**Robotic lawn mower for online sale: one-page brief**

**Who and why**
- Owners of small and medium gardens who want the lawn kept short without mowing it themselves.
- A battery mower that stays inside a boundary wire and returns to its dock.
- Sold by our own online brand. It travels by parcel, and faults come back at our cost.

**What it must do**
- Keep lawns of up to 700 m² with slopes of up to 30 %.
- Cut 200 mm wide. The owner sets the height at least from 30 to 50 mm and can read the setting.
- Run 40 minutes per charge at an average of 80 W.
- Stop blades and wheels when the stop control is pressed or the mower is lifted. Turn away from obstacles.
- Meet IEC 60335-2-107.

**Size and surroundings**
- At most 600 x 420 x 280 mm and 10 kg. One person carries it.
- Outdoors all season in sun and rain, 5 to 40 °C, IPX4.
- Survive a 600 mm drop in its carton.

**Must fit our existing dock**
- 29.4 V, 2 A, entered nose first.
- Two contact pads, 20 mm high, with centres 44 mm apart and 100 mm above the ground, on an arm 75 mm wide and 25 mm high.

**Service**
- The owner can change cutting edges, battery and wheels with household tools, without opening the electronics.

**Business**
- 20,000 a year.
- Factory cost of at most €150, for a €450 shop price.

**Who makes it**
- A plastics moulder with a small press shop.
- No two-colour moulding machine. Final assembly is by hand.

# The design

**What the lawn asks of the drive**

I size the drive for the full 10 kg. A 30 % slope pulls back with 98 N x 0.287 = 28 N, and I allow 15 N for grass drag, 43 N in all. At a wheel radius of 106 mm that is 4.6 N m, or 2.3 N m on each of two wheels. The hard cases besides are a sideways slide on one wheel, a stone in the blades, a slap on the stop control (taken as 200 N) and the carton drop.

**Two driven wheels, two free casters**

Two rear wheels with a motor each steer by their difference in speed. Four driven wheels would grip better, but two more gearmotors add 1.3 kg to an 8.3 kg machine and cost too much. A steered front axle needs an actuator and cannot turn on the spot.

Each wheel gets a bought 42 mm planetary gearmotor, 4 N m and 45 rpm, which gives 45/60 x 2π x 0.106 = 0.5 m/s. The motors lie end to end on the axle line. Each is 108 mm long, and their tails stay 12 mm apart. The 212 mm wheels put the tub's floor 72 mm above the ground.

The wheel's load must not reach the gearbox. A 12 mm stainless axle therefore runs in two 6001 bearings in its own housing, and a D-shaped bore takes the motor's torque. A 60 N side force at the ground gives 60 x 106 = 6.4 N m. Over bearing centres 10.5 mm apart that is about 610 N each, and the weight adds up to 70 N, against a static rating of about 2.4 kN. A 4 mm cross pin drives the wheel. At its hole, the weakest section that this moment passes through, the nominal stress is at most 6,360 / 74 = 86 N/mm², against a yield of about 200. The hole's notch about doubles it, so fatigue is still to be worked out.

**Light blades on a motor that rises**

A rigid bar would pass a stone's blow straight to the shaft. Three 35 x 18 x 0.6 mm razor blades swing back instead. Their corners describe the 200 mm circle. At 4,200 rpm each 2.6 g blade pulls with 0.0026 x 440² x 0.083 = 42 N, which is also the imbalance if one is lost. The motor drives the disc directly: 0.16 N m x 440 rad/s = 70 W.

For the height I could raise the whole chassis on its wheels, or only the cutter. Raising the chassis means moving 10 kg and the sealed axles. I raise the cutter: its motor stands in a cup that slides in a drum of the tub. A knob turns a Tr12 x 3 screw, and ten turns cover 25 to 55 mm. The thread's lead angle is about 5°, so friction locks it. A pointer on the cup rises in a sight glass beside the knob.

Cup and drum both need draft to leave their moulds. The gap round the cup is 0.25 mm at the lowest cut and grows by 30 x tan 0.55° = 0.29 mm at the highest. I accept that play rather than machine the drum.

**A shell that feels, a chassis that carries**

A bumper strip would sense only the nose. Here the whole shell floats on four rubber posts and moves 5 mm when bumped, and magnets in it pass Hall sensors in the chassis. Two horns stop the nose.

Lifting by the shell would hang the mower on rubber, so the handle is screwed to the chassis lid. It fills the shell's tail and keeps it down, which also helps in a dropped carton.

**Stopping by hand and by lifting**

A red bar, 129 x 50 mm, tips 5° on a hinge. Two magnets under it are read by two separate sensors through the closed lid, so the bar needs no hole for wires. A slap on its middle lands mostly on two feet, and the hinge takes the rest. When the nose is lifted the caster stems drop 10 mm and take their magnets away from two more sensors. Either event clears a hardware latch that cuts the blade and brakes the wheels until the start key is pressed.

**Rain outside, a warm motor inside**

Tub and lid close on a 4 mm foam cord in a groove 2.7 mm deep, which squeezes it by 1.3 mm. Lip seals close the axles and the blade shaft. A rubber lip, clamped by a steel ring, wipes the sliding cup. Windows in the cup's cap let the motor's warm air into the chassis, and a membrane vent evens out the pressure. The sealed box still limits cooling, so a thermistor slows the motor from 80 °C.

**Seven cells and the dock**

The dock's 29.4 V suits seven lithium cells in series. Forty minutes at 80 W need 53 Wh, and 25.2 V x 2.2 Ah gives 55 Wh. Fourteen cells would give real reserve, but they need twice the bay and cost more. Motor peaks add up to 2 x 3.6 + 9 = 16.2 A, and the pack gives 20 A.

Sprung bronze fingers stand behind a window in the nose, 44 mm apart. Leads run along the tub's walls in clips, the blade motor's lead loops for its travel, and the lid's leads have slack so that they can be plugged in before it closes.

**Moulds for shapes, dies for flats**

At 20,000 a year moulds pay for themselves, so nearly every shaped part is injection moulded, with draft and even walls.
- Shell, hatch, panel and stop bar are ASA, which stands sunlight.
- Tub, lid, cup and wheels are glass-filled polypropylene, for stiffness at low cost.
- Axle housings and front bracket are glass-filled nylon. The bracket's bores for the caster bushes are moulded small and reamed to size.
- Flat plates and blades are stamped. Axles, height screw and blade hub are turned.
- Without a two-colour machine, the TPE tyre is moulded over the finished wheel in a second mould.

Motors, bearings, shaft seals, O-rings, battery pack, switches and screws are bought.

**Building and servicing it**

The tub takes the drive units, nose bracket and cutter, then boards and harness. The lid, already fitted with keys and stop bar, is plugged in and closed with twelve screws. Battery, disc and wheels follow, and the shell snaps on last, with the handle after it.

The battery has its own bay under a cover with six screws, apart from the electronics. Each blade has one screw. For a wheel the owner unscrews the handle and lifts off the shell, whose arches overlap the tyres; then a cap and one nut free it.

**Check against the brief**

The model does not yet have the changes named below: it still lacks the handle's sensing of an upward pull, a tighter wiper and 3 Ah cells.

- Size: met, 521 x 380 mm and 247 mm high over the stop bar, within 600 x 420 x 280 mm.
- Mass: met, 8.3 of 10 kg.
- Cut: met, 200 mm wide, 25 to 55 mm high, with a ring for each 5 mm.
- Slope: torque met, 2.3 of 4 N m. Grip to be tested: with about two thirds of the weight on the drive wheels, 43 N needs a friction of about 0.69, which wet grass may not give. Each tyre has two rows of 12 lugs, 6 mm high, to bite; their pull on a wet slope, and the marks they leave, are to be tested. If they slip, the tyres need longer lugs or the axle more weight.
- Boundary wire and return to the dock: a board with two coils in the nose senses the wire; to be tested.
- Lawn: to be tested. A run sweeps 0.5 x 0.2 x 2,400 s = 240 m², so four runs a day sweep 960 m² before overlap.
- 40 minutes at 80 W: to be tested, and tight. The blade motor at full rating draws 3.5 A x 25.2 V = 88 W alone, so thick grass or an aged pack shortens the run. The pack leaves only 4 % over, so it needs cells of about 3 Ah, which fit the same bay and give 76 Wh.
- Dock: met as drawn. The window is 44 mm high and at least 85 mm wide, and the fingers touch the pads about 4 mm below their middle. Steering in with at least 5 mm free at each side is to be tested.
- Stopping, obstacles and IEC 60335-2-107: missed in one case; the other functions are provided, to be tested. A lift by the handle that raises only the tail leaves the casters down, and no sensor stops the blade. Before the mower's release its handle must be made to sense an upward pull and clear the latch, and be tested against jolts. The weight acts about 200 mm behind the casters' rollers and the grip lies 420 mm behind them, so the tail rises at 81 x 200 / 420 = 39 N, and the grip has to give below that. Its travel, spring and sensors are still to be worked out, and how it can give while the handle keeps the shell down.
- IPX4, a season outdoors at 5 to 40 °C, and the carton drop: to be tested. At the highest cut the cup can shift by 0.54 mm, but the wiper grips it by only 0.32 mm, so its lip must first be made tighter.
- Owner service: met, with a screwdriver and a 13 mm socket; the lid stays closed.
- Cost: not costed, and still to be worked out against €150. Free casters, one gearmotor type, the seven-cell pack and stamped flat plates serve it.
- Known trade-off: the cup's play at high cuts. Still open: with no brake beyond gear friction and shorted windings, each wheel must hold 28 x 0.106 / 2 = 1.5 N m on the slope, or it needs a brake; and if limited motor cooling slows the blades at 40 °C, the cup needs a metal floor.

design.py (build123d, millimetres) builds the pieces and their assembly, and ends with product, the parts list, where each made piece names the folder of its shop programs. Its other words: bodies: what moves as one, the first standing still; joins: how the copies of a body hold; joints: a tree, each at 0 in the pose drawn; holds_by: the pair that keeps a setting, or hand, or load; lifted: off the floor for this move; flexible: thin and springy; stops: copies that meet at the end of a range; couples: gears, screws, belts and cables; followers: pushed along until they touch; rolls: how it runs on the floor; springs: their two ends; cables: drawn only; order: each copy with the way it comes from, and how far; show: about six seconds of the product at work; along: threaded on before the wire is fixed; yearly: how many are made in a year; spec: the ratings, loads, sizes and flows of such a product; drives: what moves each axis. Part 1 of 3:

FILE: design.py
"""Robotic lawn mower, 521 x 380 x 243 mm over its shell, 200 mm cut. x forward, y to its left, z up; the origin lies on the ground under the rear axle."""
import functools
import math

from build123d import *


AXLE_Z = 106                        # also the radius of the drive wheels over their lugs
SPINDLE_X = 165                     # blade spindle and height screw
CUT_LOW, CUT_HIGH, CUT = 25, 55, 40  # cutting heights; it is drawn at the middle one
CUT_D = 200
WALL = 3                            # of the chassis mouldings
SIDES = (-1, 1)                     # right, left
ADD, CUT_OUT = Mode.ADD, Mode.SUBTRACT
UP = (Align.CENTER, Align.CENTER, Align.MIN)
DOWN = (Align.CENTER, Align.CENTER, Align.MAX)
PRESS, GLUE = 0.08, 0.1              # by how much a moulded seat is smaller than what is pressed into it, or larger than what is glued
PILOT = {2.9: 2.3, 3.5: 2.8, 4.2: 3.4}   # cored holes for the thread-forming screws
COVE, RIB_COVE = 1.5, 0.8           # radii of the mouldings' inside corners: between walls, and at the roots of ribs and bosses
SHUT_OFF = 3.5                      # draft where the halves of a mould shut on each other
SLOT_PLAY = 0.5                     # of two pilots, the second has this much more room each way along their line


def slope(degrees):
    return math.tan(math.radians(degrees))


def both(points):
    """The points of the left side, each with its twin on the right."""
    return [(x, s * y) for x, y in points for s in SIDES]


def polar(radius, degrees, x=0):
    return x + radius * math.cos(math.radians(degrees)), radius * math.sin(math.radians(degrees))


def peg(d, root, tip, mode=ADD, draft=0.6):
    """A boss or a cored hole at the current locations: d across at the height root, narrowing toward the height tip."""
    radii = (d / 2, d / 2 - abs(tip - root) * slope(draft))
    with Locations((0, 0, min(root, tip))):
        if draft:
            Cone(*(radii if tip > root else radii[::-1]), abs(tip - root), align=UP, mode=mode)
        else:
            Cylinder(d / 2, abs(tip - root), align=UP, mode=mode)


def turned(profile, mode=ADD):
    """Revolves a profile of (radius, z) about the z axis; a third number rounds that corner."""
    with BuildSketch(Plane.XZ) as sketch:
        Polygon(*[p[:2] for p in profile], align=None)
        for r, z, corner in (p for p in profile if len(p) > 2):
            fillet(sketch.vertices().sort_by_distance((r, z, 0))[0], corner)
    revolve(sketch.sketch, Axis.Z, mode=mode)


def plan(corners, grow=0.0):
    """An outline that is symmetric about the x axis, from the (x, y, radius) corners of its left side, rear first."""
    ring = [*[(x, -y, r) for x, y, r in corners], *corners[::-1]]
    with BuildSketch() as sketch:
        Polygon(*[(x, y) for x, y, _ in ring], align=None)
        for x, y, r in ring:
            fillet(sketch.vertices().sort_by_distance((x, y, 0))[0], r)
        if grow:
            offset(amount=grow)
    return sketch.face()


def oblong(x0, x1, half, radius):
    return [(x0, half, radius), (x1, half, radius)]


def centred(size, radius=3):
    return oblong(-size[0] / 2, size[0] / 2, size[1] / 2, radius)


def drafted(corners, root, tip, grow=0.0, draft=1.0):
    """A prism on that outline at the height root, narrowing toward the height tip."""
    ends = ((root, grow), (tip, grow - abs(tip - root) * slope(draft)))
    return Solid.make_loft([Pos(0, 0, z) * plan(corners, g).outer_wire() for z, g in ends], ruled=True)


def rib(a, b, root, tip, thick=1.8, draft=0.6):
    """A straight rib from the point a to the point b of the plan."""
    a, b, less = Vector(a), Vector(b), 2 * abs(tip - root) * slope(draft)
    ends = [Wire.make_rect((b - a).length - g, thick - g, Plane((a + b) / 2 + Vector(0, 0, z), b - a, (0, 0, 1))) for z, g in ((root, 0), (tip, less))]
    return Solid.make_loft(ends, ruled=True)


def pilot_slot(d, root, tip, draft=0.6):
    """The room for a second pilot: a cored hole that is drawn out along y."""
    with BuildPart() as part:
        with BuildSketch(Plane.XY.offset(root)):
            SlotCenterToCenter(2 * SLOT_PLAY, d, rotation=90)
        extrude(amount=tip - root, taper=draft)
    return part.part


def border(faces):
    """The edges round a patch of faces, and round its holes."""
    edges = [edge for face in faces for edge in face.edges()]
    return [edge for edge in edges if edges.count(edge) == 1]


def cove(part, z, radius, up=1):
    """Rounds the corners in which walls, ribs and bosses stand on the floor at the height z; with up = -1 they hang from it."""
    faces = part.faces()
    floor = {edge for face in faces.filter_by(Plane.XY) if abs(face.center().Z - z) < 1e-4 and face.normal_at().Z * up > 0 for edge in face.edges()}
    fillet([edge for face in faces if (face.center().Z - z) * up > 1e-4 for edge in face.edges() if edge in floor], radius)


def cross_pin(x, z, d, y0, y1):
    return Solid.make_cylinder(d / 2, y1 - y0, Plane((x, y0, z), z_dir=(0, 1, 0)))


# ---------------------------------------------------------------- shell
SHELL_WALL = 3.2
SHELL_BASE = 30                     # the skirt is lofted from here, and trimmed to its side profile
# One row a station, from the middle of the nose round the left side to the middle of the tail:
# skirt foot, skirt and fender crease, shoulder root, hood edge, foot of the rim, top of the rim
SHELL_RAILS = [
    ((395, 0), (393, 0, 68), (385, 0, 78), (381, 0, 137), (278, 0, 194), (263, 0, 205)),
    ((394, 28), (392, 27, 68), (384, 26, 78), (380, 25, 137), (275, 28, 194), (261, 24, 205)),
    ((391, 55), (389, 54, 68), (382, 53, 78), (378, 49, 137), (264, 56, 197), (254, 44, 207)),
    ((389, 64), (387, 62, 68), (380, 61, 78), (376, 58, 138), (260, 62, 198), (251, 49, 208)),
    ((381, 92), (379, 90, 69), (373, 86, 79), (369, 85, 140), (248, 73, 202), (241, 60, 210)),
    ((366, 121), (363, 118, 70), (358, 110, 81), (354, 107, 146), (235, 81, 206), (229, 68, 213)),
    ((343, 149), (339, 145, 73), (334, 131, 84), (330, 126, 156), (222, 87, 210), (216, 74, 216)),
    ((310, 171), (307, 166, 75), (303, 147, 86), (298, 140, 168), (209, 91, 213), (203, 79, 219)),
    ((272, 182), (270, 177, 77), (267, 157, 90), (263, 149, 179), (195, 95, 216), (190, 83, 222)),
    ((232, 187), (230, 183, 78), (231, 162, 98), (230, 146, 186), (180, 97, 218), (176, 86, 224)),
    ((194, 189), (193, 186, 82), (198, 163, 110), (198, 135, 193), (164, 99, 220), (161, 89, 227)),
    ((163, 190), (163, 186, 95), (171, 159, 127), (172, 124, 198), (147, 100, 223), (145, 92, 230)),
    ((139, 190), (140, 185, 121), (151, 152, 150), (149, 117, 204), (130, 102, 225), (128, 94, 232)),
    ((117, 190), (119, 184, 160), (129, 141, 174), (125, 113, 211), (111, 103, 228), (110, 96, 234)),
    ((88, 190), (88, 182, 194), (98, 128, 195), (96, 111, 219), (87, 104, 232), (86, 97, 237)),
    ((50, 190), (50, 181, 211), (54, 126, 216), (52, 115, 228), (50, 108, 234), (50, 99, 239)),
    ((5, 190), (5, 181, 220), (7, 132, 227), (7, 118, 234), (7, 109, 238), (7, 99, 241)),
    ((-40, 190), (-40, 181, 222), (-38, 135, 227), (-38, 121, 234), (-38, 110, 238), (-38, 99, 240)),
    ((-80, 190), (-77, 181, 211), (-75, 135, 220), (-74, 123, 232), (-73, 111, 236), (-72, 100, 238)),
    ((-112, 189), (-105, 180, 185), (-102, 134, 205), (-101, 122, 222), (-98, 110, 228), (-95, 98, 232)),
    ((-126, 174), (-119, 166, 159), (-115, 124, 191), (-113, 112, 211), (-109, 101, 220), (-105, 90, 226)),
    ((-129, 126), (-123, 121, 150), (-120, 92, 185), (-116, 84, 205), (-112, 76, 215), (-107, 69, 223)),
    ((-130, 61), (-124, 59, 147), (-121, 46, 184), (-117, 40, 202), (-112, 36, 213), (-107, 34, 221)),
    ((-130, 0), (-124, 0, 147), (-121, 0, 184), (-117, 0, 202), (-112, 0, 213), (-107, 0, 221))]
# For the same stations: crown of the shoulder, of the flank and of the hood; place and height of the fender's step; place and height of the hood's ridge
SHELL_FORM = [
    (0, 0, 2, 0.5, 0, 0.04, 0), (0, 0, 2, 0.5, 0, 0.04, 0), (0, 0, 3, 0.5, 0, 0.04, 0), (0, 0, 3, 0.5, 0, 0.04, 0),
    (0, 0, 3, 0.5, 0, 0.04, 1), (0, 0, 3, 0.5, 0, 0.22, 2.5), (0, 0, 2, 0.5, 0, 0.35, 4), (0.5, 0, 2, 0.5, 0, 0.4, 4),
    (0.5, 0, 2, 0.5, 0, 0.4, 2), (1, 0, 1.5, 0.5, 0, 0.4, 0), (1.5, 0.5, 1, 0.5, 0, 0.4, 0), (2, 1, 1, 0.5, 0, 0.4, 0),
    (3, 1, 1, 0.5, 0, 0.4, 0), (4, 1, 1, 0.5, 0, 0.4, 0), (5, 0, 0.5, 0.5, 0, 0.4, 0), (4, 0, 0, 0.55, 0.5, 0.4, 0),
    (1, 0, 0, 0.6, 2.5, 0.4, 0), (1, 0, 0, 0.66, 2, 0.4, 0), (2, 0.5, 0, 0.62, 0, 0.4, 0), (2, 0.5, 0, 0.6, 0, 0.4, 0),
    (1, 0.5, 0, 0.5, 0, 0.4, 0), (0.5, 0.5, 0, 0.5, 0, 0.4, 0), (0.5, 0.5, 0, 0.5, 0, 0.4, 0), (0.5, 0.5, 0, 0.5, 0, 0.4, 0)]
NOSE_STATIONS, NOSE_RAISE = 2, 2.5  # the raised panel that runs up the nose and over the hood
RIDGE_WIDTH = 0.1
SHELL_RIDGES, SHELL_VALLEY = (1, 9), 7      # among the skin's lines from the skirt's foot up: the fender's crease and the hood's edge; the shoulder's root
# Side profile of the lower edge: tail, wheel arch, skirt
ARCH_TAIL = [(-140, 106), (-123, 110), (-117, 117), (-113, 131), (-110, 149), (-98, 152)]
ARCH = [(-98, 152), (-73, 182), (-32, 202), (20, 198), (64, 173), (95, 126), (104.5, 85), (107, 56)]
SKIRT = [(107, 56), (116, 44), (400, 37)]
# The opening in the top, from its tail to the middle of its front
OPENING = [(-150, 79), (41, 79), (100, 76), (154, 69), (200, 58), (228, 48), (237, 43), (241, 33), (243, 0)]
OPENING_SILL, OPENING_DRAFT = 172, 2
SCOOP_FLOOR, SCOOP_HALF = [(-140, 137), (-114, 158)], 46         # the recess in the tail that leads the fingers under the handle
LIP_LINE = [(-60, 233), (40, 234), (150, 221), (250, 197)]      # lower edge of the lip round the opening
WINDOW_Z, WINDOW_W, WINDOW_R = (80, 124), (97, 86), 4
POST_H, STUD_COLLAR = 45, 3         # the shell floats on four rubber posts
FRONT_POST, REAR_POST = (328, 54, 72), (-62, 92, 149)           # x, y and the height that it stands on
POSTS = [(x, s * y, z) for x, y, z in (FRONT_POST, REAR_POST) for s in SIDES]
SHELL_MAGNETS, SHELL_MAGNET_Z = both([(258, 56)]), 153          # over the bump sensors
MAGNET_D, MAGNET_H = 8, 3
FLOAT = 5


def bow(p, q, lift, t):
    """The point at t on an arc from p to q whose middle is lifted."""
    return p + (q - p) * t + lift * (4 * t * (1 - t))


def shell_net(wall):
    """For each station of the left side, the points of the skin from the skirt's foot to the opening; wall moves them inward."""
    rails = [[Vector(*row[0], SHELL_BASE), *(Vector(p) for p in row[1:])] for row in SHELL_RAILS]
    for row in rails:
        top = row[-1]
        row.append(Vector(65 + (top.X - 65) * 0.85, top.Y * 0.72, top.Z + (3 if top.X > 0 else 2)))
        row[-1] += Vector(0, 0, max(top.X - 150, 0) * 0.04)
    flip = lambda p: Vector(p.X, -p.Y, p.Z)
    ring = [[flip(p) for p in rails[1]], *rails, [flip(p) for p in rails[-2]]]
    net = []
    for k, (before, row, after, form) in enumerate(zip(ring, ring[1:], ring[2:], SHELL_FORM)):
        along = [((a - p).normalized() + (p - b).normalized()).normalized() for b, p, a in zip(before, row, after)]
        normal = lambda i, j: along[j].cross(row[i + 1] - row[i]).normalized()
        lifts = [(normal(i, i) + normal(i, i + 1)).normalized() * crown for i, crown in zip((1, 2, 3), form)]
        points = []
        for j, p in enumerate(row):
            a, b = normal(max(j - 1, 0), j), normal(min(j, len(row) - 2), j)
            points.append(p - (a + b) * (wall / (1 + a.dot(b))))
        foot, crease, root, edge, rim_foot, rim, inner = points
        foot = Vector(foot.X, foot.Y, SHELL_BASE - wall)
        proud = NOSE_RAISE * (k <= NOSE_STATIONS)
        root, edge = root + Vector(proud / 2, 0, 0), edge + Vector(proud, 0, proud / 2)

        def band(p, q, lift, at, height):
            high = at + RIDGE_WIDTH
            spots = [(at / 2, 0), (at, 0), (at + RIDGE_WIDTH / 2, height / 2), (high, height), ((1 + high) / 2, height * 0.55)]
            return [bow(p, q, lift, t) + Vector(0, 0, h + proud * t * (1 - t) * 3 * (p is edge)) for t, h in spots]
        net.append([foot, crease, *band(crease, root, lifts[0], *form[3:5]), root, bow(root, edge, lifts[1], 0.5), edge,
                    *band(edge, rim_foot, lifts[2], *form[5:7]), rim_foot, rim, inner, Vector(inner.X, inner.Y, 275 + wall)])
    return net


def eased(before, corner, after):
    """Three points that round a crease."""
    a, b = (corner + (p - corner) * min(COVE / (p - corner).length, 0.4) for p in (before, after))
    return [a, (a + b) / 4 + corner / 2, b]


@functools.cache
def shell_body(wall=0.0):
    """The shell as one solid, lofted band by band between its feature lines; with wall, the room inside it. The wall's hollow corners are rounded."""
    net = shell_net(wall)
    creases = SHELL_RIDGES if wall else [SHELL_VALLEY]
    net = [[q for j, p in enumerate(row) for q in (eased(*row[j - 1:j + 2]) if j in creases else [p])] for row in net]
    flip = lambda p: Vector(p.X, -p.Y, p.Z)
    span = lambda points: Edge.make_spline(points, parameters=list(range(len(points))))
    rails = []
    for left in zip(*net):
        right, n = [flip(p) for p in left], NOSE_STATIONS
        rails.append(Wire([span([*right[n:0:-1], *left[:n + 1]]), Edge.make_line(left[n], left[n + 1]),
                           span([*left[n + 1:], *right[-2:n:-1]]), Edge.make_line(right[n + 1], right[n])]))
    rim_foot = len(rails) - 4
    bands = [(0, 1), *[(k, k + 1, k + 2) for k in range(1, rim_foot, 2)], *[(k, k + 1) for k in range(rim_foot, rim_foot + 3)]]
    faces = [face for band in bands for face in Shell.make_loft([rails[i] for i in band], ruled=len(band) == 2).faces()]
    return Solid(Shell([*faces, Face(rails[0]), Face(rails[-1])])).fix()


def opening_outline(grow):
    side = [(x + grow * (x > 220) * min((x - 200) / 40, 1), y + grow * (y > 40)) for x, y in OPENING]
    other = [(x, -y) for x, y in side[-2::-1]]
    return Wire([Edge.make_line(side[0], side[1]), Edge.make_spline([*side[1:], *other[:-1]], tangents=[(1, 0), (-1, 0)]),
                 Edge.make_line(other[-2], other[-1]), Edge.make_line(other[-1], side[0])])


def opening_plug(grow=0.0, low=OPENING_SILL):
    """The opening as a drafted plug; it has its drawn size at the height of the rim."""
    size = lambda z: grow + (z - 232) * math.tan(math.radians(OPENING_DRAFT))
    return Solid.make_loft([Pos(0, 0, z) * opening_outline(size(z)) for z in (low, 320)], ruled=True)


def under_skirt(reach=0):
    """All that lies below the shell's lower edge."""
    with BuildPart() as part:
        with BuildSketch(Plane.XZ):
            with BuildLine():
                Polyline(SKIRT[-1], (440 + reach, SKIRT[-1][1]), (440 + reach, -reach), (-170 - reach, -reach), (-170 - reach, ARCH_TAIL[0][1]), *ARCH_TAIL)
                Spline(*ARCH)
                TangentArc(SKIRT[0], SKIRT[1], tangent=(0.1, -1))
                Line(SKIRT[1], SKIRT[2])
            make_face()
        extrude(amount=230 + reach, both=True)
    return part.part


def window_plug(end=400):
    """The charging window, drafted toward the nose."""
    def outline(x):
        grow = (x - 384) * 0.03
        with BuildSketch(Plane.YZ.offset(x)) as sketch:
            Polygon(*[(s * (w / 2 + grow), z + t * grow) for s, t, w, z in
                      zip((-1, 1, 1, -1), (-1, -1, 1, 1), (WINDOW_W[0],) * 2 + (WINDOW_W[1],) * 2, (WINDOW_Z[0],) * 2 + (WINDOW_Z[1],) * 2)], align=None)
            fillet(sketch.vertices(), WINDOW_R)
        return sketch.sketch.face().outer_wire()
    return Solid.make_loft([outline(372), outline(end)], ruled=True)


def grip_scoop(wall=0.0):
    """The recess under the handle, with a sloping floor and cheeks; with wall, the tray that forms it."""
    (x0, z0), (x1, z1) = SCOOP_FLOOR
    front, top, drop = x1 + 0.5 * (not wall), OPENING_SILL + 8, wall * 1.1
    with BuildPart() as part:
        with BuildSketch(Plane.XZ):
            Polygon((x0, z0 - drop), (front, z1 - drop), (front + (top - z1 + drop) * slope(SHUT_OFF), top), (x0, top), align=None)
        extrude(amount=2 * SCOOP_HALF, both=True)
        add(drafted(oblong(x0 - 20, x1 + 20, SCOOP_HALF + wall, 2), z0 - 6, top + 1, draft=-8), mode=Mode.INTERSECT)
    return part.part


def shell_bosses():
    """Place, lower end and bore of the tubes that hang from the shell, and the height of its inside over each."""
    tubes = [(x, y, z + POST_H + STUD_COLLAR, 6) for x, y, z in POSTS] + [(x, y, SHELL_MAGNET_Z, MAGNET_D + GLUE) for x, y in SHELL_MAGNETS]
    roof = lambda x, y: max(p.Z for p, _ in shell_body(SHELL_WALL).find_intersection_points(Axis((x, y, 0), (0, 0, 1))))
    return [(*tube, roof(*tube[:2])) for tube in tubes]


@functools.cache
def shell_fittings():
    """The bosses for the ball studs and the magnets."""
    with BuildPart() as part:
        for x, y, low, bore, roof in shell_bosses():
            seat = 8 if bore < MAGNET_D else MAGNET_H
            with Locations((x, y)):
                peg(bore + 5.4, roof + 8, low)
                peg(bore, low, low + seat, CUT_OUT, 0)
                peg(bore - 0.7, low + seat, roof + 8, CUT_OUT)
    return part.part


@functools.cache
def shell_room():
    """The inside of the shell, less the lip round the opening, the tray of the recess and the bosses; the roots that carry load are rounded."""
    with BuildPart() as lip:
        with BuildSketch(Plane.XZ):
            Polygon(*LIP_LINE, (LIP_LINE[-1][0], 300), (LIP_LINE[0][0] - 6, 300), align=None)
        extrude(amount=100, both=True)
        add(opening_plug(2.4), mode=Mode.INTERSECT)
    room, upper_lip = shell_body(SHELL_WALL).cut(lip.part).solid(), Pos(0, 0, 2) * lip.part
    roots = [edge for edge in room.edges() if (edge @ 0.5).X > LIP_LINE[0][0] and all(upper_lip.distance_to(edge @ t) < 0.2 for t in (0, 1))]
    room = room.fillet(SHELL_WALL / 2, roots).cut(grip_scoop(SHELL_WALL), *shell_fittings().solids()).solid()
    tray = room.faces().filter_by(GeomType.PLANE).sort_by_distance((SCOOP_FLOOR[0][0], 0, SCOOP_FLOOR[0][1]))[0]
    tubes = [max(room.faces().filter_by(GeomType.CONE).sort_by_distance((x, y, z + POST_H + 20))[:2], key=lambda face: face.area) for x, y, z in POSTS]
    skin = border(room.faces().filter_by(GeomType.BSPLINE))
    return room.fillet(RIB_COVE, [tray.edges().sort_by(Axis.Z)[0], *[edge for tube in tubes for edge in tube.edges() if edge in skin]])


def make_shell():
    with BuildPart() as part:
        add(shell_body())
        add(shell_room(), mode=CUT_OUT)
        add(opening_plug(), mode=CUT_OUT)
        add(grip_scoop(), mode=CUT_OUT)
        add(under_skirt(), mode=CUT_OUT)
        add(window_plug(), mode=CUT_OUT)
    return part.part


POST_D, POST_SCREWS, POST_FOOT = 18, 15, 3
SPIGOT_D, SPIGOT_H = 6.4, 2.5       # its screws clamp on spigots that pass through its foot


def make_post():
    """Rubber spring: it bends when the shell is bumped and centres it again, and its lip snaps over a ball stud."""
    with BuildPart() as part:
        with BuildSketch():
            SlotOverall(2 * POST_SCREWS + 12, POST_D + 2)
            with Locations((-POST_SCREWS, 0), (POST_SCREWS, 0)):
                Circle(SPIGOT_D / 2 + 0.1, mode=CUT_OUT)
        extrude(amount=POST_FOOT)
        peg(POST_D, POST_FOOT, POST_H, draft=1)
        turned([(0, 0), (5.2, 0), (4.2, POST_H - 6), (4, POST_H - 4.6), (2.4, POST_H - 2.7), (2.4, POST_H - 1), (3.3, POST_H), (0, POST_H)], CUT_OUT)
    return part.part


# ---------------------------------------------------------------- hatch, stop bar and panel
DECK_Z = 218                        # top of the lid's tower
COVER_WALL = 2.4
HATCH = Location((168, 0, 219.5), (0, 12, 0))       # middle of the hatch's lower edge
HATCH_PLAN = [(-59, 63, 27), (60, 48, 21)]
HATCH_H, HATCH_CROWN, HATCH_FOOT = 10.2, 800, 7
HATCH_PIVOT, HATCH_PIN_D, HATCH_LUG_Y = (117, 226), 3, 40
HATCH_OPEN = 104.3
STRIKER = (209, -30, 204.6)         # seat of the steel screw on which the hatch's magnet pulls
ARROW, ARROW_BARS, ARROW_BAR = [(28, 0), (40, -13), (40, 13)], (41, 45.5, 50), (2.4, 14)      # raised, to show which way it opens
STOP_X, STOP_L, STOP_W, STOP_LOW = 78, 129, 50, 231
STOP_CROWN = (45, 247, 500)         # x and height of the top of its sphere, and the radius
STOP_PIVOT, STOP_PIN_D, STOP_ARM_Y, STOP_LUG_Y = (39, STOP_LOW), 4, 37, (41.4, 61)
STOP_SPRINGS, STOP_SEAT_Z = both([(78, 24)]), 241.5
STOP_MAGNETS, STOP_MAGNET_Z, STOP_FOOT_Z, STOP_TRAVEL = both([(91, 17)]), 223.6, 223, 5.25      # a magnet for each channel
STOP_FEET, STOP_LIMIT, STOP_SLOT = both([(90, 30)]), (68, 225.5), (4.6, 6)      # its lower stop, and the pin and slots that are its upper one
PANEL_PLAN = [(-110, 72, 18), (48, 72, 20)]
PANEL_TOP = [(-112, 227), (-89, 242), (-12, 246), (52, 244.5)]
PANEL_CROWN, PANEL_TAB = 900, oblong(-112, -99, 14, 4.5)
PANEL_EDGE = Plane((48, 0, 238), z_dir=(-16, 0, 158))           # its lower edge
PANEL_BOX = [*oblong(-86, 29.5, 63, 8), (29.5, 32, 6), (33.5, 26, 6)]      # the sealing wall; it bulges forward between the stop bar's arms
PANEL_FRONT_SCREWS, PANEL_NOTCH = both([(25, 20.5)]), 9     # between the keys, in notches of keypad and key board
PANEL_SCREWS = both([(-72, 50), (-16, 41)]) + PANEL_FRONT_SCREWS
PANEL_GASKET, PANEL_GASKET_GAP = 3, 1.9
PANEL_COVE = 0.7                    # at the roots of its sealing wall, collars and bosses, which stand 1.5 apart
KEYS, KEY_W, KEY_R = [(8, y) for y in (-41, 0, 41)], 32, 8
KEY_BOARD_Z, MAT, PCB = 228, 2.4, 1.6
KEY_COLLAR_Z = KEY_BOARD_Z + PCB + MAT - 0.6        # the panel's collars press the keypad's sheet
KEY_BOARD_SCREWS = both([(-18, 28)])
KEY_PROUD = 0.3
PLUNGER_GAP = 5.6                   # of the keys over the board with its 5 mm switches
LAMPS, LAMP_D, LAMP_SKIN, LAMP_PROUD = [(x - 10, y) for x, y in KEYS], 4, 0.8, 0.3
RAIN_PINS, RAIN_D, RAIN_L, TAB_TOP = both([(-105.5, 5)]), 3, 9, 238.5       # on the panel's tab, where the rain falls


def ball(x, top, radius):
    return Solid.make_sphere(radius, Plane((x, 0, top - radius), z_dir=(0, 1, 0), x_dir=(0, 0, -1)))


def hatch_body(wall=0.0):
    rings = [(-wall, -wall), (5.6 - wall * 0.65, -0.3 - wall), (12.4 - wall * 0.65, -16 - wall)]
    sides = Solid.make_loft([Pos(0, 0, z) * plan(HATCH_PLAN, grow).outer_wire() for z, grow in rings], ruled=True)
    return sides & ball(0, HATCH_H - wall, HATCH_CROWN - wall)


def hatch_pivot():
    """The hinge's x and z as the hatch sees them."""
    spot = (HATCH.inverse() * Pos(HATCH_PIVOT[0], 0, HATCH_PIVOT[1])).position
    return spot.X, spot.Z


def hatch_catch():
    """The face of its magnet as the hatch sees it, just clear of the striker's head."""
    return (HATCH.inverse() * Pos(STRIKER) * Pos(0, 0, 2.4)).position + Vector(0, 0, 0.8)


def magnet_seat(root, face):
    """A tube at the current locations that hangs from the height root, with a magnet's pocket in its end."""
    peg(MAGNET_D + 3.9, root, face, draft=1)
    peg(MAGNET_D + GLUE, face, face + MAGNET_H, CUT_OUT, 0)
    peg(MAGNET_D - 0.8, face + MAGNET_H, root, CUT_OUT, 1)


def make_hatch():
    (x, z), catch = hatch_pivot(), hatch_catch()
    with BuildPart() as arrow:
        with BuildSketch():
            Polygon(*ARROW, align=None)
            with Locations(*[(at, 0) for at in ARROW_BARS]):
                Rectangle(*ARROW_BAR)
        extrude(amount=HATCH_H + 1)
        add(ball(0, HATCH_H + 0.7, HATCH_CROWN), mode=Mode.INTERSECT)
        add(ball(0, HATCH_H - 1, HATCH_CROWN), mode=CUT_OUT)
    with BuildPart() as inside:     # knuckles, feet and the catch
        for s in SIDES:
            add(rib((x - 4, s * (HATCH_LUG_Y - 4)), (x + 9, s * (HATCH_LUG_Y - 4)), 10, z - 3.5, 3.6))
            add(rib((42, s * 20), (50, s * 20), 10, -HATCH_FOOT, 2))
        add(cross_pin(x, z, HATCH_PIN_D + 0.25, -60, 60), mode=CUT_OUT)
        with Locations((catch.X, catch.Y)):
            magnet_seat(10, catch.Z)
    with BuildPart() as part:
        add(hatch_body())
        add(hatch_body(COVER_WALL), mode=CUT_OUT)
        add(arrow.part)
        add(inside.part & (hatch_body(COVER_WALL / 2) + Solid.make_box(200, 200, 20, Plane((-100, -100, -20)))))
    return part.part


def stop_body(wall=0.0):
    with BuildPart() as part:
        with BuildSketch(Plane.XY.offset(STOP_LOW)):
            with Locations((STOP_X, 0)):
                SlotOverall(STOP_L - 2 * wall, STOP_W - 2 * wall, rotation=90)
        extrude(amount=20, taper=2)
        add(ball(STOP_CROWN[0], STOP_CROWN[1] - wall, STOP_CROWN[2] - wall), mode=Mode.INTERSECT)
        fillet(part.faces().filter_by(GeomType.SPHERE).edges(), 1 if wall else 2.5)
    return part.part


def stop_slot(y0, y1):
    """The slot of a leg; with the bar up, its lower end lies on the limit pin."""
    with BuildSketch(Plane.XZ.offset(-y1)) as sketch:
        with Locations((STOP_LIMIT[0], STOP_LIMIT[1] + (STOP_SLOT[1] - HATCH_PIN_D) / 2)):
            RectangleRounded(*STOP_SLOT, 1)
    return Solid.extrude(sketch.sketch.face(), (0, y0 - y1, 0))


def make_stop_bar():
    (x, z), (leg_x, leg_z), top, rear = STOP_PIVOT, STOP_LIMIT, STOP_CROWN[1], STOP_X - STOP_W / 2
    with BuildPart() as inside:     # slotted legs, spring pockets, feet and the magnets' seats
        add([rib((rear + 1.2, s * STOP_ARM_Y), (leg_x + 5.3, s * STOP_ARM_Y), top, leg_z - 4, 2.4) for s in SIDES])
        add(stop_slot(-50, 50), mode=CUT_OUT)
        with Locations(*STOP_SPRINGS):
            peg(12.2, top, STOP_LOW + 4, draft=1)
            peg(8.9, STOP_LOW + 4, STOP_SEAT_Z, CUT_OUT)
            peg(6.2, STOP_SEAT_Z, top, CUT_OUT, 1)
        with Locations(*STOP_FEET):
            peg(8.2, top, STOP_FOOT_Z, draft=1)
            peg(4.4, STOP_FOOT_Z, top, CUT_OUT, 1)
        with Locations(*STOP_MAGNETS):
            magnet_seat(top, STOP_MAGNET_Z)
        add(ball(STOP_CROWN[0], top - COVER_WALL / 2, STOP_CROWN[2] - COVER_WALL / 2), mode=Mode.INTERSECT)
    with BuildPart() as part:
        add(stop_body())
        add(stop_body(COVER_WALL), mode=CUT_OUT)
        before = set(part.edges())
        add(inside.part)
        fillet([edge for edge in border(crowned(part)) if edge not in before and edge.length > 15], RIB_COVE)
        for y in (-STOP_ARM_Y, STOP_ARM_Y):     # arms to the hinge pin
            add([rib((x - 7, y), (rear + 2, y), z, z + s * 4.5, 4) for s in SIDES])
        add(cross_pin(x, z, STOP_PIN_D + 0.25, -50, 50), mode=CUT_OUT)
    return part.part


@functools.cache
def under_panel(depth=0.0):
    """All that lies that far or more under the panel's top: its side profile, crowned across."""
    tail, knee, top, front = [(x + depth * (x < -100), z - depth * (x > -100)) for x, z in PANEL_TOP]
    hub = Axis((0, 0, PANEL_TOP[2][1] - PANEL_CROWN), (1, 0, 0))
    with BuildPart() as part:
        with BuildSketch(Plane.XZ):
            with BuildLine():
                crown = ThreePointArc(knee, top, front)
                TangentArc(knee, tail, tangent=-(crown % 0))
                Polyline(tail, (tail[0], 200), (front[0], 200), front)
            make_face()
        revolve(axis=hub, revolution_arc=12)
    return part.part.rotate(hub, -6)


def crowned(part):
    """The faces of the panel's top, or of its underside."""
    return [face for face in part.faces() if face.geom_type in (GeomType.TORUS, GeomType.REVOLUTION, GeomType.SPHERE)]


def panel_body(wall=0.0):
    with BuildPart() as part:
        add(drafted(PANEL_PLAN, 215, 250, 0.8 - wall, 2))
        add(under_panel(wall), mode=Mode.INTERSECT)
        fillet(border(crowned(part)), wall / 2 if wall else 3)
    return part.part


def key_outline(grow=0.0):
    return oblong(-KEY_W / 2 - grow, KEY_W / 2 + grow, KEY_W / 2 + grow, KEY_R + grow)


def make_panel():
    sill = DECK_Z + PANEL_GASKET_GAP
    with BuildPart() as inside:     # sealing wall, key collars and screw bosses
        add(drafted(PANEL_BOX, 250, sill, 0.3, 0.6))
        add(drafted(PANEL_BOX, sill, 250, -1.8, 0.6), mode=CUT_OUT)
        with Locations(*KEYS):
            add(drafted(key_outline(), 250, KEY_COLLAR_Z, 2, 0.6))
        with Locations(*PANEL_SCREWS):
            peg(8, 250, DECK_Z)
            peg(PILOT[3.5] + 0.2, DECK_Z, 241, CUT_OUT)
        add(under_panel(COVER_WALL / 2), mode=Mode.INTERSECT)
    with BuildPart() as part:
        add(panel_body())
        add(panel_body(COVER_WALL), mode=CUT_OUT)
        add(drafted(PANEL_TAB, 218, TAB_TOP, draft=6) - panel_body(COVER_WALL / 2))
        add(drafted(PANEL_TAB, 218, TAB_TOP - COVER_WALL, -2.2, 6), mode=CUT_OUT)
        with Locations(*RAIN_PINS):
            peg(RAIN_D - PRESS, TAB_TOP - COVER_WALL, TAB_TOP, CUT_OUT, 0)
        split(bisect_by=PANEL_EDGE)
        before = set(part.edges())
        add(inside.part)
        roots = [edge for edge in border(crowned(part)) if edge not in before]
        fillet(roots, PANEL_COVE)
        with Locations(*KEYS):
            add(drafted(key_outline(), 250, KEY_COLLAR_Z - 1, 0.5, 1), mode=CUT_OUT)
    return part.part


def boss_notches():
    """The room that keypad and key board leave for the panel's front bosses."""
    with BuildPart() as part:
        with BuildSketch(Plane.XY.offset(-1)):
            with Locations(*PANEL_FRONT_SCREWS):
                SlotCenterPoint((PANEL_NOTCH / 2, 0), (0, 0), PANEL_NOTCH)
        extrude(amount=MAT + 2)
    return part.part


def make_keypad():
    """Three hollow keys on one closed sheet, which the panel presses on the key board. Each lamp shines through a thin raised window in its key."""
    base = KEY_BOARD_Z + PCB
    with BuildPart() as hollows:
        with Locations(*KEYS):
            add(drafted(key_outline(), base, 250, -1.8))
        add(under_panel(2), mode=Mode.INTERSECT)
        with Locations(*KEYS):      # plungers over the switches
            peg(5, 250, base + PLUNGER_GAP, CUT_OUT, 1)
    with BuildPart() as windows:
        with Locations(*LAMPS):
            peg(LAMP_D + 1, PANEL_TOP[2][1] - 2, PANEL_TOP[2][1] + 2, draft=10)
        add(under_panel(-KEY_PROUD - LAMP_PROUD), mode=Mode.INTERSECT)
    with BuildPart() as wells:
        with Locations(*LAMPS):
            peg(LAMP_D - 0.6, 240, 250, draft=2)
        add(under_panel(LAMP_SKIN - KEY_PROUD - LAMP_PROUD), mode=Mode.INTERSECT)
    with BuildPart() as part:
        with Locations(*KEYS):
            add(drafted(key_outline(), base + MAT, 250, -0.1))
        add(under_panel(-KEY_PROUD), mode=Mode.INTERSECT)
        add(windows.part)
        x, y = KEYS[-1]
        extrude(Pos(0, 0, base) * plan(oblong(x - KEY_W / 2 - 2, x + KEY_W / 2 + 2, y + KEY_W / 2 + 2, KEY_R + 2)), MAT)
        add(Pos(0, 0, base) * boss_notches(), mode=CUT_OUT)
        add(hollows.part, mode=CUT_OUT)
        add(wells.part, mode=CUT_OUT)
    return part.part


def make_panel_gasket():
    """Foam ring under the panel's sealing wall."""
    with BuildPart() as part:
        with BuildSketch():
            add(plan(PANEL_BOX, 1.2))
            add(plan(PANEL_BOX, -3.8), mode=CUT_OUT)
        extrude(amount=PANEL_GASKET)
    return part.part


SPRING_D, SPRING_WIRE, SPRING_FREE, SPRING_COILS = 8, 0.6, 34, 8


def make_stop_spring():
    with BuildPart() as part:
        with BuildSketch():
            Circle(SPRING_D / 2)
            Circle(SPRING_D / 2 - SPRING_WIRE, mode=CUT_OUT)
        extrude(amount=STOP_SEAT_Z - DECK_Z)
    return part.part


# ---------------------------------------------------------------- handle: x is the height over the ground, and z runs rearward from the lid's tower
HANDLE_X, HANDLE_HALF, HANDLE_WALL = -95, 71, 3
HANDLE_FACE = [(OPENING_SILL + 2.5, 26.7), (204, 23), (220.5, 16.6)]      # it fills the shell's tail and keeps it down, 2.5 over the sill
HANDLE_FLARE = 1.2                  # its top and bottom walls lean out toward the tower, so that the mould shuts on their plane at the windows
GRIP_HALF, GRIP_LIP, GRIP_ROOF = 40, 182, 194
HANDLE_SCREWS, HANDLE_BOSS, HANDLE_BOSS_D = both([(194, 54)]), 11, 9.2
HANDLE = Location(Plane((HANDLE_X, 0, 0), x_dir=(0, 0, 1), z_dir=(-1, 0, 0)))


def tower_face():
    """The back of the lid's tower, as the handle sees it."""
    return Plane((DECK_Z, 0, HANDLE_X - TOWER_PLAN[0][0]), x_dir=(1, 0, -slope(TOWER_DRAFT)), z_dir=(slope(TOWER_DRAFT), 0, 1))


def under_handle(depth=0.0):
    """All that lies that far or more behind the handle's face."""
    low, crease, top = [Vector(x, z - depth) for x, z in HANDLE_FACE]
    low, top = low + (low - crease) * 0.4, top + (top - crease) * 0.2
    with BuildPart() as part:
        with BuildSketch(Plane.XZ):
            Polygon((low.X, -5), (top.X, -5), top, crease, low, align=None)
        extrude(amount=HANDLE_HALF + 5, both=True)
    return part.part


def handle_body(wall=0.0):
    """The handle as one solid; with wall, the room in it."""
    low, top = HANDLE_FACE[0][0], HANDLE_FACE[-1][0]
    with BuildPart() as part:
        with Locations(((low + top) / 2, 0, -4)):
            Box(top - low + 2 * (HANDLE_FLARE - wall), 2 * (HANDLE_HALF - wall), 34, align=UP)
        for axis, angle in ((Axis.X, SHUT_OFF), (Axis.Y, 1)):
            draft(part.faces().filter_by(axis), Plane.XY.offset(-4), angle)
        fillet(part.edges().group_by(Axis.Z)[1], 4 - wall / 3)
        add(under_handle(wall), mode=Mode.INTERSECT)
    return part.part


def round_roof(room):
    """Rounds the corners in which a room's walls meet the back of the handle's face."""
    return room.solid().fillet(COVE, border([face for face in room.faces().filter_by(GeomType.PLANE) if face.normal_at().Z > 0.5]))


def grip_pocket(wall=0.0):
    """The room for four fingers behind the lip; with wall, its roof and cheeks."""
    prism = drafted(oblong(HANDLE_FACE[0][0] - 8, GRIP_ROOF, GRIP_HALF, 4), -4, 30, wall, -1 if wall else 1)
    return prism if wall else round_roof(prism & under_handle(HANDLE_WALL))


def handle_notch():
    """The way in for the rain pins' leads."""
    top, face = HANDLE_FACE[-1]
    return rib((top - 8, 0), (top + 4, 0), -4, face - HANDLE_WALL, 18, 1)


def make_handle():
    floor = HANDLE_BOSS + HANDLE_WALL
    with BuildPart() as room:       # less the pocket's walls, and the screws' wells, which sit on the tower's bosses
        add(handle_body(HANDLE_WALL))
        add(grip_pocket(2), mode=CUT_OUT)
        with Locations(*HANDLE_SCREWS):
            peg(14.4, 30, HANDLE_BOSS - 2, CUT_OUT)
    with BuildPart() as part:
        add(handle_body())
        add(round_roof(room.part), mode=CUT_OUT)
        add(grip_pocket(), mode=CUT_OUT)
        add(drafted(oblong(HANDLE_FACE[0][0] - 8, GRIP_LIP, GRIP_HALF, 4), 30, 20, -0.3), mode=CUT_OUT)
        add(handle_notch(), mode=CUT_OUT)
        with Locations(*HANDLE_SCREWS):
            peg(9.6, 30, floor, CUT_OUT, 1)
        with Locations(HANDLE_SCREWS[0]):       # this boss places the handle, and the other keeps it level in a slot
            peg(4.6, floor, HANDLE_BOSS, CUT_OUT, 0)
            peg(HANDLE_BOSS_D, HANDLE_BOSS - 2, HANDLE_BOSS, CUT_OUT, 3)
        with Locations(HANDLE_SCREWS[1]):
            add([pilot_slot(4.6, floor, HANDLE_BOSS, 0), pilot_slot(HANDLE_BOSS_D, HANDLE_BOSS - 2, HANDLE_BOSS, 3)], mode=CUT_OUT)
        split(bisect_by=tower_face())
    return part.part


# ---------------------------------------------------------------- drive wheels: z is the axle, outward from the tyre's inner face
WHEEL_Y, WHEEL_PHASE = 136, 15
RIM_R, RIM_W, TREAD_R = 94.5, 34, 100
HUB_R, HUB_TOP, HUB_FLOOR, HUB_END = 32, 39, 30, 20
CAP_R, CAP_SKIRT, CAP_TOP = 29, 36, 46
SPOKES, LUGS = 5, 12
# Sections of the spokes along the radius: x, half width and height of the crest, half width and height of the base
BROAD_SPOKE = [(30, 4.5, 38.8, 8.5, 26), (63, 10, 38, 14.5, 26), (87, 29, 33.7, 32, 26)]
BROAD_HOLLOW = [(32.4, 2.4, 35.8, 6, 23), (63, 7.8, 34.7, 12, 23), (82, 22, 31.2, 26, 23)]
POINTED_SPOKE = [(29, 10.5, 38.6, 13.5, 26), (81, 0.6, 33, 3.4, 26)]
POINTED_HOLLOW = [(32.4, 7, 35.2, 9.4, 23), (64, 1.4, 32, 4.4, 23), (75, 0.7, 29, 2, 23)]
AXLE_D, DRIVE_PIN_D, DRIVE_PIN_L = 12, 4, 28
HOOK_W, HOOK_CATCH = 10, 26.7       # the cap's snap hooks
CAP_GATE_R = CAP_R - 0.5            # a flat on its skirt, down in the wheel's recess, sinks the gate's vestige


def spoke(sections, radius=0):
    """A spoke; with radius, the room in it, whose crest has round corners."""
    outlines = []
    for x, crest, top, foot, low in sections:
        with BuildSketch(Plane.YZ.offset(x)) as sketch:
            Polygon((-foot, low), (foot, low), (crest, top), (-crest, top), align=None)
            if radius:
                fillet(sketch.vertices().group_by(Axis.Y)[-1], min(radius, crest))
        outlines.append(sketch.sketch.face().outer_wire())
    return Solid.make_loft(outlines, ruled=True)


def make_wheel():
    mid = RIM_W / 2
    with BuildPart() as hollow:
        turned([(0, 0), (RIM_R - 3.2, 0), (RIM_R - 3.9, RIM_W - 3.2, COVE), (85.5, RIM_W - 3.2, COVE), (80.5, 23.7), (34, HOOK_CATCH + 0.1), (0, HOOK_CATCH + 0.1)])
        with PolarLocations(0, SPOKES):
            add(spoke(BROAD_HOLLOW, COVE))
        with PolarLocations(0, SPOKES, 180 / SPOKES):
            add(spoke(POINTED_HOLLOW, COVE))
        with PolarLocations(0, 2 * SPOKES, 90 / SPOKES):
            add(rib((42, 0), (RIM_R - 1, 0), 33, 8, 2.4), mode=CUT_OUT)
        peg(19, HUB_FLOOR, HUB_END, CUT_OUT)
        add(rib((-DRIVE_PIN_L / 2 - 3, 0), (DRIVE_PIN_L / 2 + 3, 0), HUB_FLOOR, HUB_END, 9.6), mode=CUT_OUT)
    with BuildPart() as part:
        turned([(0, 0), (RIM_R - 0.3, 0), (RIM_R, mid - 1.5), (RIM_R + 2, mid - 1.5), (RIM_R + 2, mid + 1.5), (RIM_R, mid + 1.5), (RIM_R - 0.3, RIM_W - 0.8),
                (RIM_R - 1.1, RIM_W), (84, RIM_W), (79, 27), (HUB_R + 1.5, HUB_FLOOR), (HUB_R, HUB_TOP), (0, HUB_TOP)])
        with PolarLocations(0, SPOKES):
            add(spoke(BROAD_SPOKE))
        with PolarLocations(0, SPOKES, 180 / SPOKES):
            add(spoke(POINTED_SPOKE))
        add(hollow.part, mode=CUT_OUT)
        peg(2 * CAP_R + 0.8, HUB_TOP, HUB_FLOOR, CUT_OUT, 1)
        peg(AXLE_D + 0.1, HUB_END, HUB_FLOOR, CUT_OUT, 0)
        with Locations((0, 0, HUB_END)):    # slot for the drive pin
            Box(DRIVE_PIN_L + 0.6, DRIVE_PIN_D + 0.1, DRIVE_PIN_D, align=UP, mode=CUT_OUT)
        with BuildSketch(Plane.XY.offset(HOOK_CATCH - 1)):      # windows for the cap's hooks
            with Locations((0, -CAP_R + 2.2), (0, CAP_R - 2.2)):
                Rectangle(HOOK_W + 1, 3.8)
        extrude(amount=HUB_FLOOR - HOOK_CATCH + 1, mode=CUT_OUT)
        with Locations((0, 0, mid)):        # notches that key the tyre
            with PolarLocations(RIM_R + 2.2, 12, 15):
                Box(4, 12, 3, mode=CUT_OUT)
    return part.part


def make_tyre():
    """Moulded over the wheel's rim, with two staggered rows of lugs."""
    mid, face = RIM_W / 2, RIM_W - 0.8
    with BuildPart() as part:
        turned([(RIM_R - 0.3, 0), (TREAD_R - 1, 0), (TREAD_R, 1.5), (TREAD_R, face - 1.5), (TREAD_R - 1, face), (RIM_R - 0.3, face), (RIM_R, mid + 1.5),
                (RIM_R + 2, mid + 1.5), (RIM_R + 2, mid - 1.5), (RIM_R, mid - 1.5)])
        with BuildSketch(Plane.XY.offset(mid - 1.5)):           # keys in the rim's notches
            with PolarLocations(RIM_R + 2.2, 12, 15):
                Rectangle(4, 12)
        extrude(amount=3)
        for low, high, phase in ((mid, face - 0.5, 0), (0.5, mid, 180 / LUGS)):
            with BuildSketch(Plane.XY.offset(low)):
                with PolarLocations(0, LUGS, phase):
                    Polygon((TREAD_R - 1.5, -5.5), (AXLE_Z, -1.4), (AXLE_Z, 1.4), (TREAD_R - 1.5, 5.5), align=None)
            extrude(amount=high - low)
    return part.part


def make_hub_cap():
    with BuildPart() as part:
        turned([(0, CAP_TOP), (23.5, CAP_TOP - 0.4), (CAP_R - 0.1, HUB_TOP + 0.8), (CAP_R, CAP_SKIRT),
                (CAP_R - 2, CAP_SKIRT), (CAP_R - 2.1, HUB_TOP, COVE), (22.6, CAP_TOP - 2.4, COVE), (0, CAP_TOP - 2)])
        split(bisect_by=Plane((-CAP_GATE_R, 0, CAP_SKIRT), z_dir=(1, 0, -slope(1))))
        with BuildSketch(Plane.YZ):         # snap hooks, ramped both ways so that the cap can be prised off
            for s in SIDES:
                edge = CAP_R - 0.4
                Polygon(*[(s * y, z) for y, z in ((edge - 2.1, HUB_TOP + 0.5), (edge - 1.7, HOOK_CATCH - 3.5), (edge - 0.6, HOOK_CATCH - 3.5), (edge + 0.7, HOOK_CATCH - 1),
                                                  (edge + 0.7, HOOK_CATCH - 0.5), (edge - 0.1, HOOK_CATCH + 0.3), (edge - 0.1, HUB_TOP + 0.5))][::s], align=None)
        extrude(amount=HOOK_W / 2 - 0.5, both=True)
        for s in SIDES:                     # feet
            add(rib((s * 18, 0), (s * 24, 0), CAP_TOP - 2, HUB_FLOOR, 1.6))
        add(rib((CAP_R - 1.2, 0), (CAP_R + 3, 0), CAP_TOP, CAP_SKIRT + 1.5, 6, 1).rotate(Axis.Z, -25), mode=CUT_OUT)      # notch for a screwdriver
    return part.part


# ---------------------------------------------------------------- drive units: z is the axle, from the middle of the mower
GEAR_Z, GEAR_D, GEAR_L, CAN_L, ENCODER_L = 114, 42, 46, 52, 10
GEAR_BOSS, GEAR_PCD, MOTOR_SHAFT_D, MOTOR_SHAFT_L = 25, 35, 8, 20      # the face of an IG42 gearbox
SHAFT_FLAT, SHAFT_FLAT_L = 3, 15    # from the axis, and its length
GEAR_HOLES = [polar(GEAR_PCD / 2, 45 + 90 * k) for k in range(4)]
PLATE_L, PLATE_W, PLATE_T, PLATE_R = 74, 56, 2, 8
PLATE_HOLES = [(s * 30, t * 19) for s in SIDES for t in SIDES]
FLANGE_Z, FLANGE_T = GEAR_Z + PLATE_T, 4
BEARING_D, BEARING_W, BEARINGS_Z = 28, 8, (126, 136.5)
CIRCLIP_Z, SEAL_Z, SEAL_D, SEAL_W, HOUSING_END = 144.5, 147, 30, 7, 154.5
AXLE_START, AXLE_HEAD_D = GEAR_Z + MOTOR_SHAFT_L - SHAFT_FLAT_L + 0.5, 16
DRIVE_PIN_Z = WHEEL_Y + HUB_END + DRIVE_PIN_D / 2
AXLE_SHOULDER, AXLE_END, AXLE_THREAD = WHEEL_Y + HUB_FLOOR, 177.8, 8
AXLE_BORE_END, SHAFT_BORE = GEAR_Z + MOTOR_SHAFT_L + 1, MOTOR_SHAFT_D + 0.02     # a sliding fit on a motor's shaft
AXLE_PILOT_END = AXLE_BORE_END + 4  # the drilled hole goes on past the broached D, to take its chips
AXLE_SEAT_D, AXLE_TRACK_D, DRIVE_PIN_HOLE = AXLE_D + 0.01, AXLE_D - 0.02, DRIVE_PIN_D - 0.02    # tight in the 6001 bearings, which slide over the rest
CIRCLIP_GROOVE, AXLE_RELIEF = (11.5, 1.1), (6.2, 2.65)          # diameter and width: the DIN 471 groove for 12, and the run-out of the M8 thread


def make_motor_plate():
    with BuildPart() as part:
        with BuildSketch():
            RectangleRounded(PLATE_L, PLATE_W, PLATE_R)
            Circle(GEAR_BOSS / 2 + 0.1, mode=CUT_OUT)
            with Locations(*GEAR_HOLES, *PLATE_HOLES):
                Circle(2.25, mode=CUT_OUT)
        extrude(amount=PLATE_T)
    return part.part

def make_axle_housing():
    inner, outer = BEARINGS_Z
    seat, lip = (BEARING_D - PRESS) / 2, SEAL_D / 2
    with BuildPart() as part:
        add(drafted(oblong(-PLATE_L / 2, PLATE_L / 2, PLATE_W / 2, PLATE_R), FLANGE_Z, FLANGE_Z + FLANGE_T))
        turned([(0, FLANGE_Z + 1), (25.6, FLANGE_Z + 1), (25.3, inner + 1), (lip + 3.3, inner + 2), (lip + 2.8, HOUSING_END), (0, HOUSING_END)])
        with PolarLocations(0, 6, 0):
            add(rib((seat + 2, 0), (24.6, 0), inner, outer + 2, 2.4))
        turned([(0, FLANGE_Z), (24.7, FLANGE_Z), (24.7, FLANGE_Z + 1.55), (22, FLANGE_Z + 1.55), (21.8, inner - 2), (seat + 0.5, inner - 1), (seat, inner - 0.4),
                (seat, inner + BEARING_W), (12, inner + BEARING_W), (12.1, outer), (seat, outer), (seat, outer + BEARING_W), (seat + 0.4, SEAL_Z), (lip - 0.1, SEAL_Z),
                (lip, HOUSING_END - 0.5), (lip + 0.5, HOUSING_END), (0, HOUSING_END)], CUT_OUT)
        with Locations(*PLATE_HOLES):
            peg(4.6, FLANGE_Z + FLANGE_T, FLANGE_Z, CUT_OUT)
    return part.part


def axle_profile():
    """(radius, z) of the axle's outside, from the motor's end."""
    head, seat, track, thread = AXLE_HEAD_D / 2, AXLE_SEAT_D / 2, AXLE_TRACK_D / 2, AXLE_THREAD / 2
    return [(head - 0.5, AXLE_START), (head, AXLE_START + 0.5), (head, BEARINGS_Z[0]), (seat, BEARINGS_Z[0]), (seat, CIRCLIP_Z), (track, CIRCLIP_Z + CIRCLIP_GROOVE[1]),
            (track, AXLE_SHOULDER - 1.5), (track - 0.5, AXLE_SHOULDER), (thread, AXLE_SHOULDER), (thread, AXLE_END - 0.8), (thread - 0.8, AXLE_END)]


def make_axle():
    """Its bore is a D, which takes the torque from the flat of the gearmotor's shaft."""
    mouth = SHAFT_BORE / 2 + 0.3
    with BuildPart() as part:
        turned([(0, AXLE_PILOT_END), (SHAFT_FLAT, AXLE_PILOT_END - 1.8), (SHAFT_FLAT, AXLE_START + mouth - SHAFT_FLAT), (mouth, AXLE_START), *axle_profile(), (0, AXLE_END)])
        with BuildSketch(Plane.XY.offset(AXLE_START)):
            Circle(SHAFT_BORE / 2)
            split(bisect_by=Plane.YZ.offset(SHAFT_FLAT + 0.02), keep=Keep.BOTTOM)
        extrude(amount=AXLE_BORE_END - AXLE_START, mode=CUT_OUT)
        for z, (d, width) in ((CIRCLIP_Z, CIRCLIP_GROOVE), (AXLE_SHOULDER, AXLE_RELIEF)):
            turned([(d / 2, z), (AXLE_D, z), (AXLE_D, z + width), (d / 2, z + width)], CUT_OUT)
        with Locations(Location((0, 0, DRIVE_PIN_Z), (0, 90, 0))):
            Cylinder(DRIVE_PIN_HOLE / 2, AXLE_HEAD_D, mode=CUT_OUT)
    return part.part


# ---------------------------------------------------------------- casters
CASTER = (321, 83)
CASTER_TURN = 85
ROLLER_R, ROLLER_HALF, ROLLER_HUB, TRAIL = 28, 17, 12, 18
SEAM_R, SEAM_H, SEAM_TRAP, SEAM_MELT = 26.4, 1.5, 0.3, 0.2     # the shear joint in the roller's rim: its depth, the room for its flash and its interference
STEM_D, STEM_BEND, STEM_KNEE, STEM_SWING = 8, 12, 72, 48
STEM_PIN_D, STEM_PIN_Z, TOWER_Z = 2.5, 82, (85.85, 114)
BUSH_D, BUSH_L, BUSH_FLANGE = 10, 6.5, 1                  # the 8 x 10 bushes sit in one reamed H7 bore
CASTER_DROP = 10                    # when the mower is lifted, each stem falls this far and takes its magnet away from a lift sensor
STEM_CAP_D, STEM_CAP_GRIP, STEM_CAP_ROOF = 14, 9, 1.5
STEM_CAP_Z = TOWER_Z[1] + BUSH_FLANGE + CASTER_DROP
STEM_TOP, STEM_END, CAP_PIN_Z = STEM_CAP_Z + STEM_CAP_GRIP, -ROLLER_HUB - 4.3, STEM_CAP_Z + STEM_CAP_GRIP / 2
LIFT_SENSOR, LIFT_SENSOR_Z, LIFT_SCREWS = (9.5, 28.5, 6.4), STEM_TOP + 7, both([(-9.5, 8)])      # over the swivel axis
ROLLER_PIN_Y = ROLLER_HUB + 0.3 + 1.6 + STEM_PIN_D / 2      # behind the roller's end play and its washer
STEM_PATH = [(0, 0, STEM_TOP), (0, 0, STEM_KNEE), (-TRAIL, STEM_SWING, ROLLER_R), (-TRAIL, STEM_END, ROLLER_R)]


def make_roller_half(melt=0.0):
    """Two are welded face to face: a peg of each enters the other, and its tongue the other's rebate. It is drawn as welded; melt is the interference that it is moulded with."""
    inner, tongue, rebate = ROLLER_R - 3, SEAM_R + melt / 2, SEAM_R - melt / 2
    with BuildPart() as part:
        with BuildSketch(Plane.XZ):
            with BuildLine():
                Polyline((inner, 0), (ROLLER_R, 0), (ROLLER_R, 1.5))
                Spline((ROLLER_R, 1.5), (25.2, 10), (19, 15.8), (12, ROLLER_HALF), tangents=[(-0.03, 1), (-1, 0)])
                Polyline((12, ROLLER_HALF), (11.2, ROLLER_HALF - 0.5), (10.8, ROLLER_HUB), (4.13, ROLLER_HUB), (4.25, 0), (7, 0), (7.2, ROLLER_HUB - 3), (13.4, ROLLER_HUB - 3), (14, ROLLER_HALF - 3.1))
                Spline((14, ROLLER_HALF - 3.1), (18, 13), (22.6, 8.6), (inner, 0), tangents=[(1, -0.1), (0.03, -1)])
            make_face()
        revolve(axis=Axis.Z)
        with BuildSketch(Plane.XZ.rotated((0, 0, 1))):      # the tongue round one half of the rim, with its lead-in
            Polygon((inner, 0), (inner, -SEAM_H), (tongue - 0.4, -SEAM_H), (tongue, 0.4 - SEAM_H), (tongue, 0), align=None)
        revolve(axis=Axis.Z, revolution_arc=178)
        with BuildSketch(Plane.XZ.rotated((0, 0, 180))):    # the rebate round the other half
            Polygon((inner - 1, 0), (rebate, 0), (rebate, SEAM_H + SEAM_TRAP), (inner - 1, SEAM_H + SEAM_TRAP), align=None)
        revolve(axis=Axis.Z, revolution_arc=180, mode=CUT_OUT)
        with Locations((0, 17), (0, -17)):
            peg(5.6, 14, 0)
        with Locations((0, 17)):
            peg(2.45, 0, -3, draft=1)
        with Locations((0, -17)):
            peg(2.6, 0, 11, CUT_OUT)
    return part.part


def make_caster_stem():
    with BuildPart() as part:
        with BuildLine() as path:
            FilletPolyline(*STEM_PATH, radius=STEM_BEND)
        with BuildSketch(Plane.XY.offset(STEM_TOP)):
            Circle(STEM_D / 2)
        sweep(path=path.wire())
        chamfer(part.faces().filter_by(GeomType.PLANE).edges(), 0.5)
        for z in (STEM_PIN_Z, CAP_PIN_Z):
            add(cross_pin(0, z, STEM_PIN_D, -5, 5).rotate(Axis.Z, stem_heading()), mode=CUT_OUT)
        with Locations(Location((-TRAIL, ROLLER_PIN_Y, ROLLER_R), (0, 90, 0))):
            Cylinder(STEM_PIN_D / 2, 10, mode=CUT_OUT)
    return part.part


def make_stem_cap():
    """Pinned on the stem: it shuts a magnet in over the stem's end, and lands on the upper bush when the caster drops."""
    roof, bore = STEM_CAP_GRIP + MAGNET_H, STEM_D / 2 + 0.05
    with BuildPart() as part:
        peg(STEM_CAP_D, 0, roof + STEM_CAP_ROOF, draft=1)
        turned([(0, 0), (bore + 0.5, 0), (bore + 0.1, 0.5), (bore, roof), (0, roof)], CUT_OUT)
        add(cross_pin(0, CAP_PIN_Z - STEM_CAP_Z, STEM_PIN_D, -STEM_CAP_D, STEM_CAP_D), mode=CUT_OUT)
    return part.part


def stem_heading():
    """The angle from y at which the stem leaves its knee."""
    return math.degrees(math.atan2(TRAIL, STEM_SWING))


# ---------------------------------------------------------------- cutting unit: z = 0 is the plane of the blades
CUP_D, CUP_WALL, CUP_DRAFT = 70, 2.6, 0.55
CUP_SKIRT, CUP_FLOOR, CUP_TOP = 14.5, 24, 127
CUP_KEYS, CUP_KEY_R, CUP_KEY_LOW, CUP_BOSS_H = (60, 180, 300), 38.5, 62, 12
CABLE_NOTCH = 135
BLADE_MOTOR_D, BLADE_MOTOR_L, BLADE_SHAFT_L, BLADE_FLAT_L = 57, 55, 21, 10
BLADE_MOTOR_Z, MOTOR_SEAL_D = CUP_FLOOR + WALL, 50
SPINDLE_SEAL_D, SPINDLE_SEAL_Z = 22, BLADE_MOTOR_Z - 2.3 - SEAL_W      # an 8 x 22 x 7 lip seal, shut in under the motor's pilot
BLADE_MOTOR_HOLES = [polar(19, 45 + 90 * k) for k in range(4)]
SHIELD_R, SHIELD_T, SHIELD_RIM = 107, 2.5, -2
SHIELD_SCREWS = [polar(28.2, 90 * k) for k in range(4)]
CUP_CAP_T, NUT_D, NUT_Z = 2.5, 18.2, (117, 131.5)
LEAD_D, LEAD_PITCH, LEAD_ROOT = 12, 3, 8.5     # Tr12 x 3, which locks itself; drawn plain
DISC_R, DISC_Z, DISC_T = 83, 3, 2.5
HUB_D, HUB_H, HUB_FLANGE, HUB_SET_Z = 36, 10, 6.5, 3.2
HUB_Z, HUB_NECK, HUB_PILOT, HUB_PILOT_H = DISC_Z + DISC_T, 16, 14, DISC_T
HUB_SEAT, HUB_HOLE = BLADE_MOTOR_Z - BLADE_SHAFT_L - HUB_Z, 4.5      # a central M4 screw draws the floor of its bore up to the shaft's end
HUB_SCREWS = [polar(13.5, 60 + 120 * k) for k in range(3)]
BLADE_L, BLADE_W, BLADE_T, BLADE_EYE, BLADE_BEVEL, BLADE_LAND = 35, 18, 0.6, 8, 20, 0.05
BLADE_PIVOT_R = math.sqrt((CUT_D / 2) ** 2 - (BLADE_W / 2) ** 2) - (BLADE_L - BLADE_EYE)
BLADE_PIVOTS = [polar(BLADE_PIVOT_R, 120 * k) for k in range(3)]
BLADE_PLAY = 1.2                    # length of the blade screws' shoulder
WELL_Z, WELL_D, COLLAR_D, JOURNAL_D, JOURNAL_TOP = 193, 80, 17.5, 10, 199
SCREW_TIP, SCREW_THREAD_END, SCREW_COLLAR, SCREW_TOP = 139, 180, CUT_HIGH + NUT_Z[1], 211
SCREW_END_PLAY = 0.5                # between the screw's collar and the lid
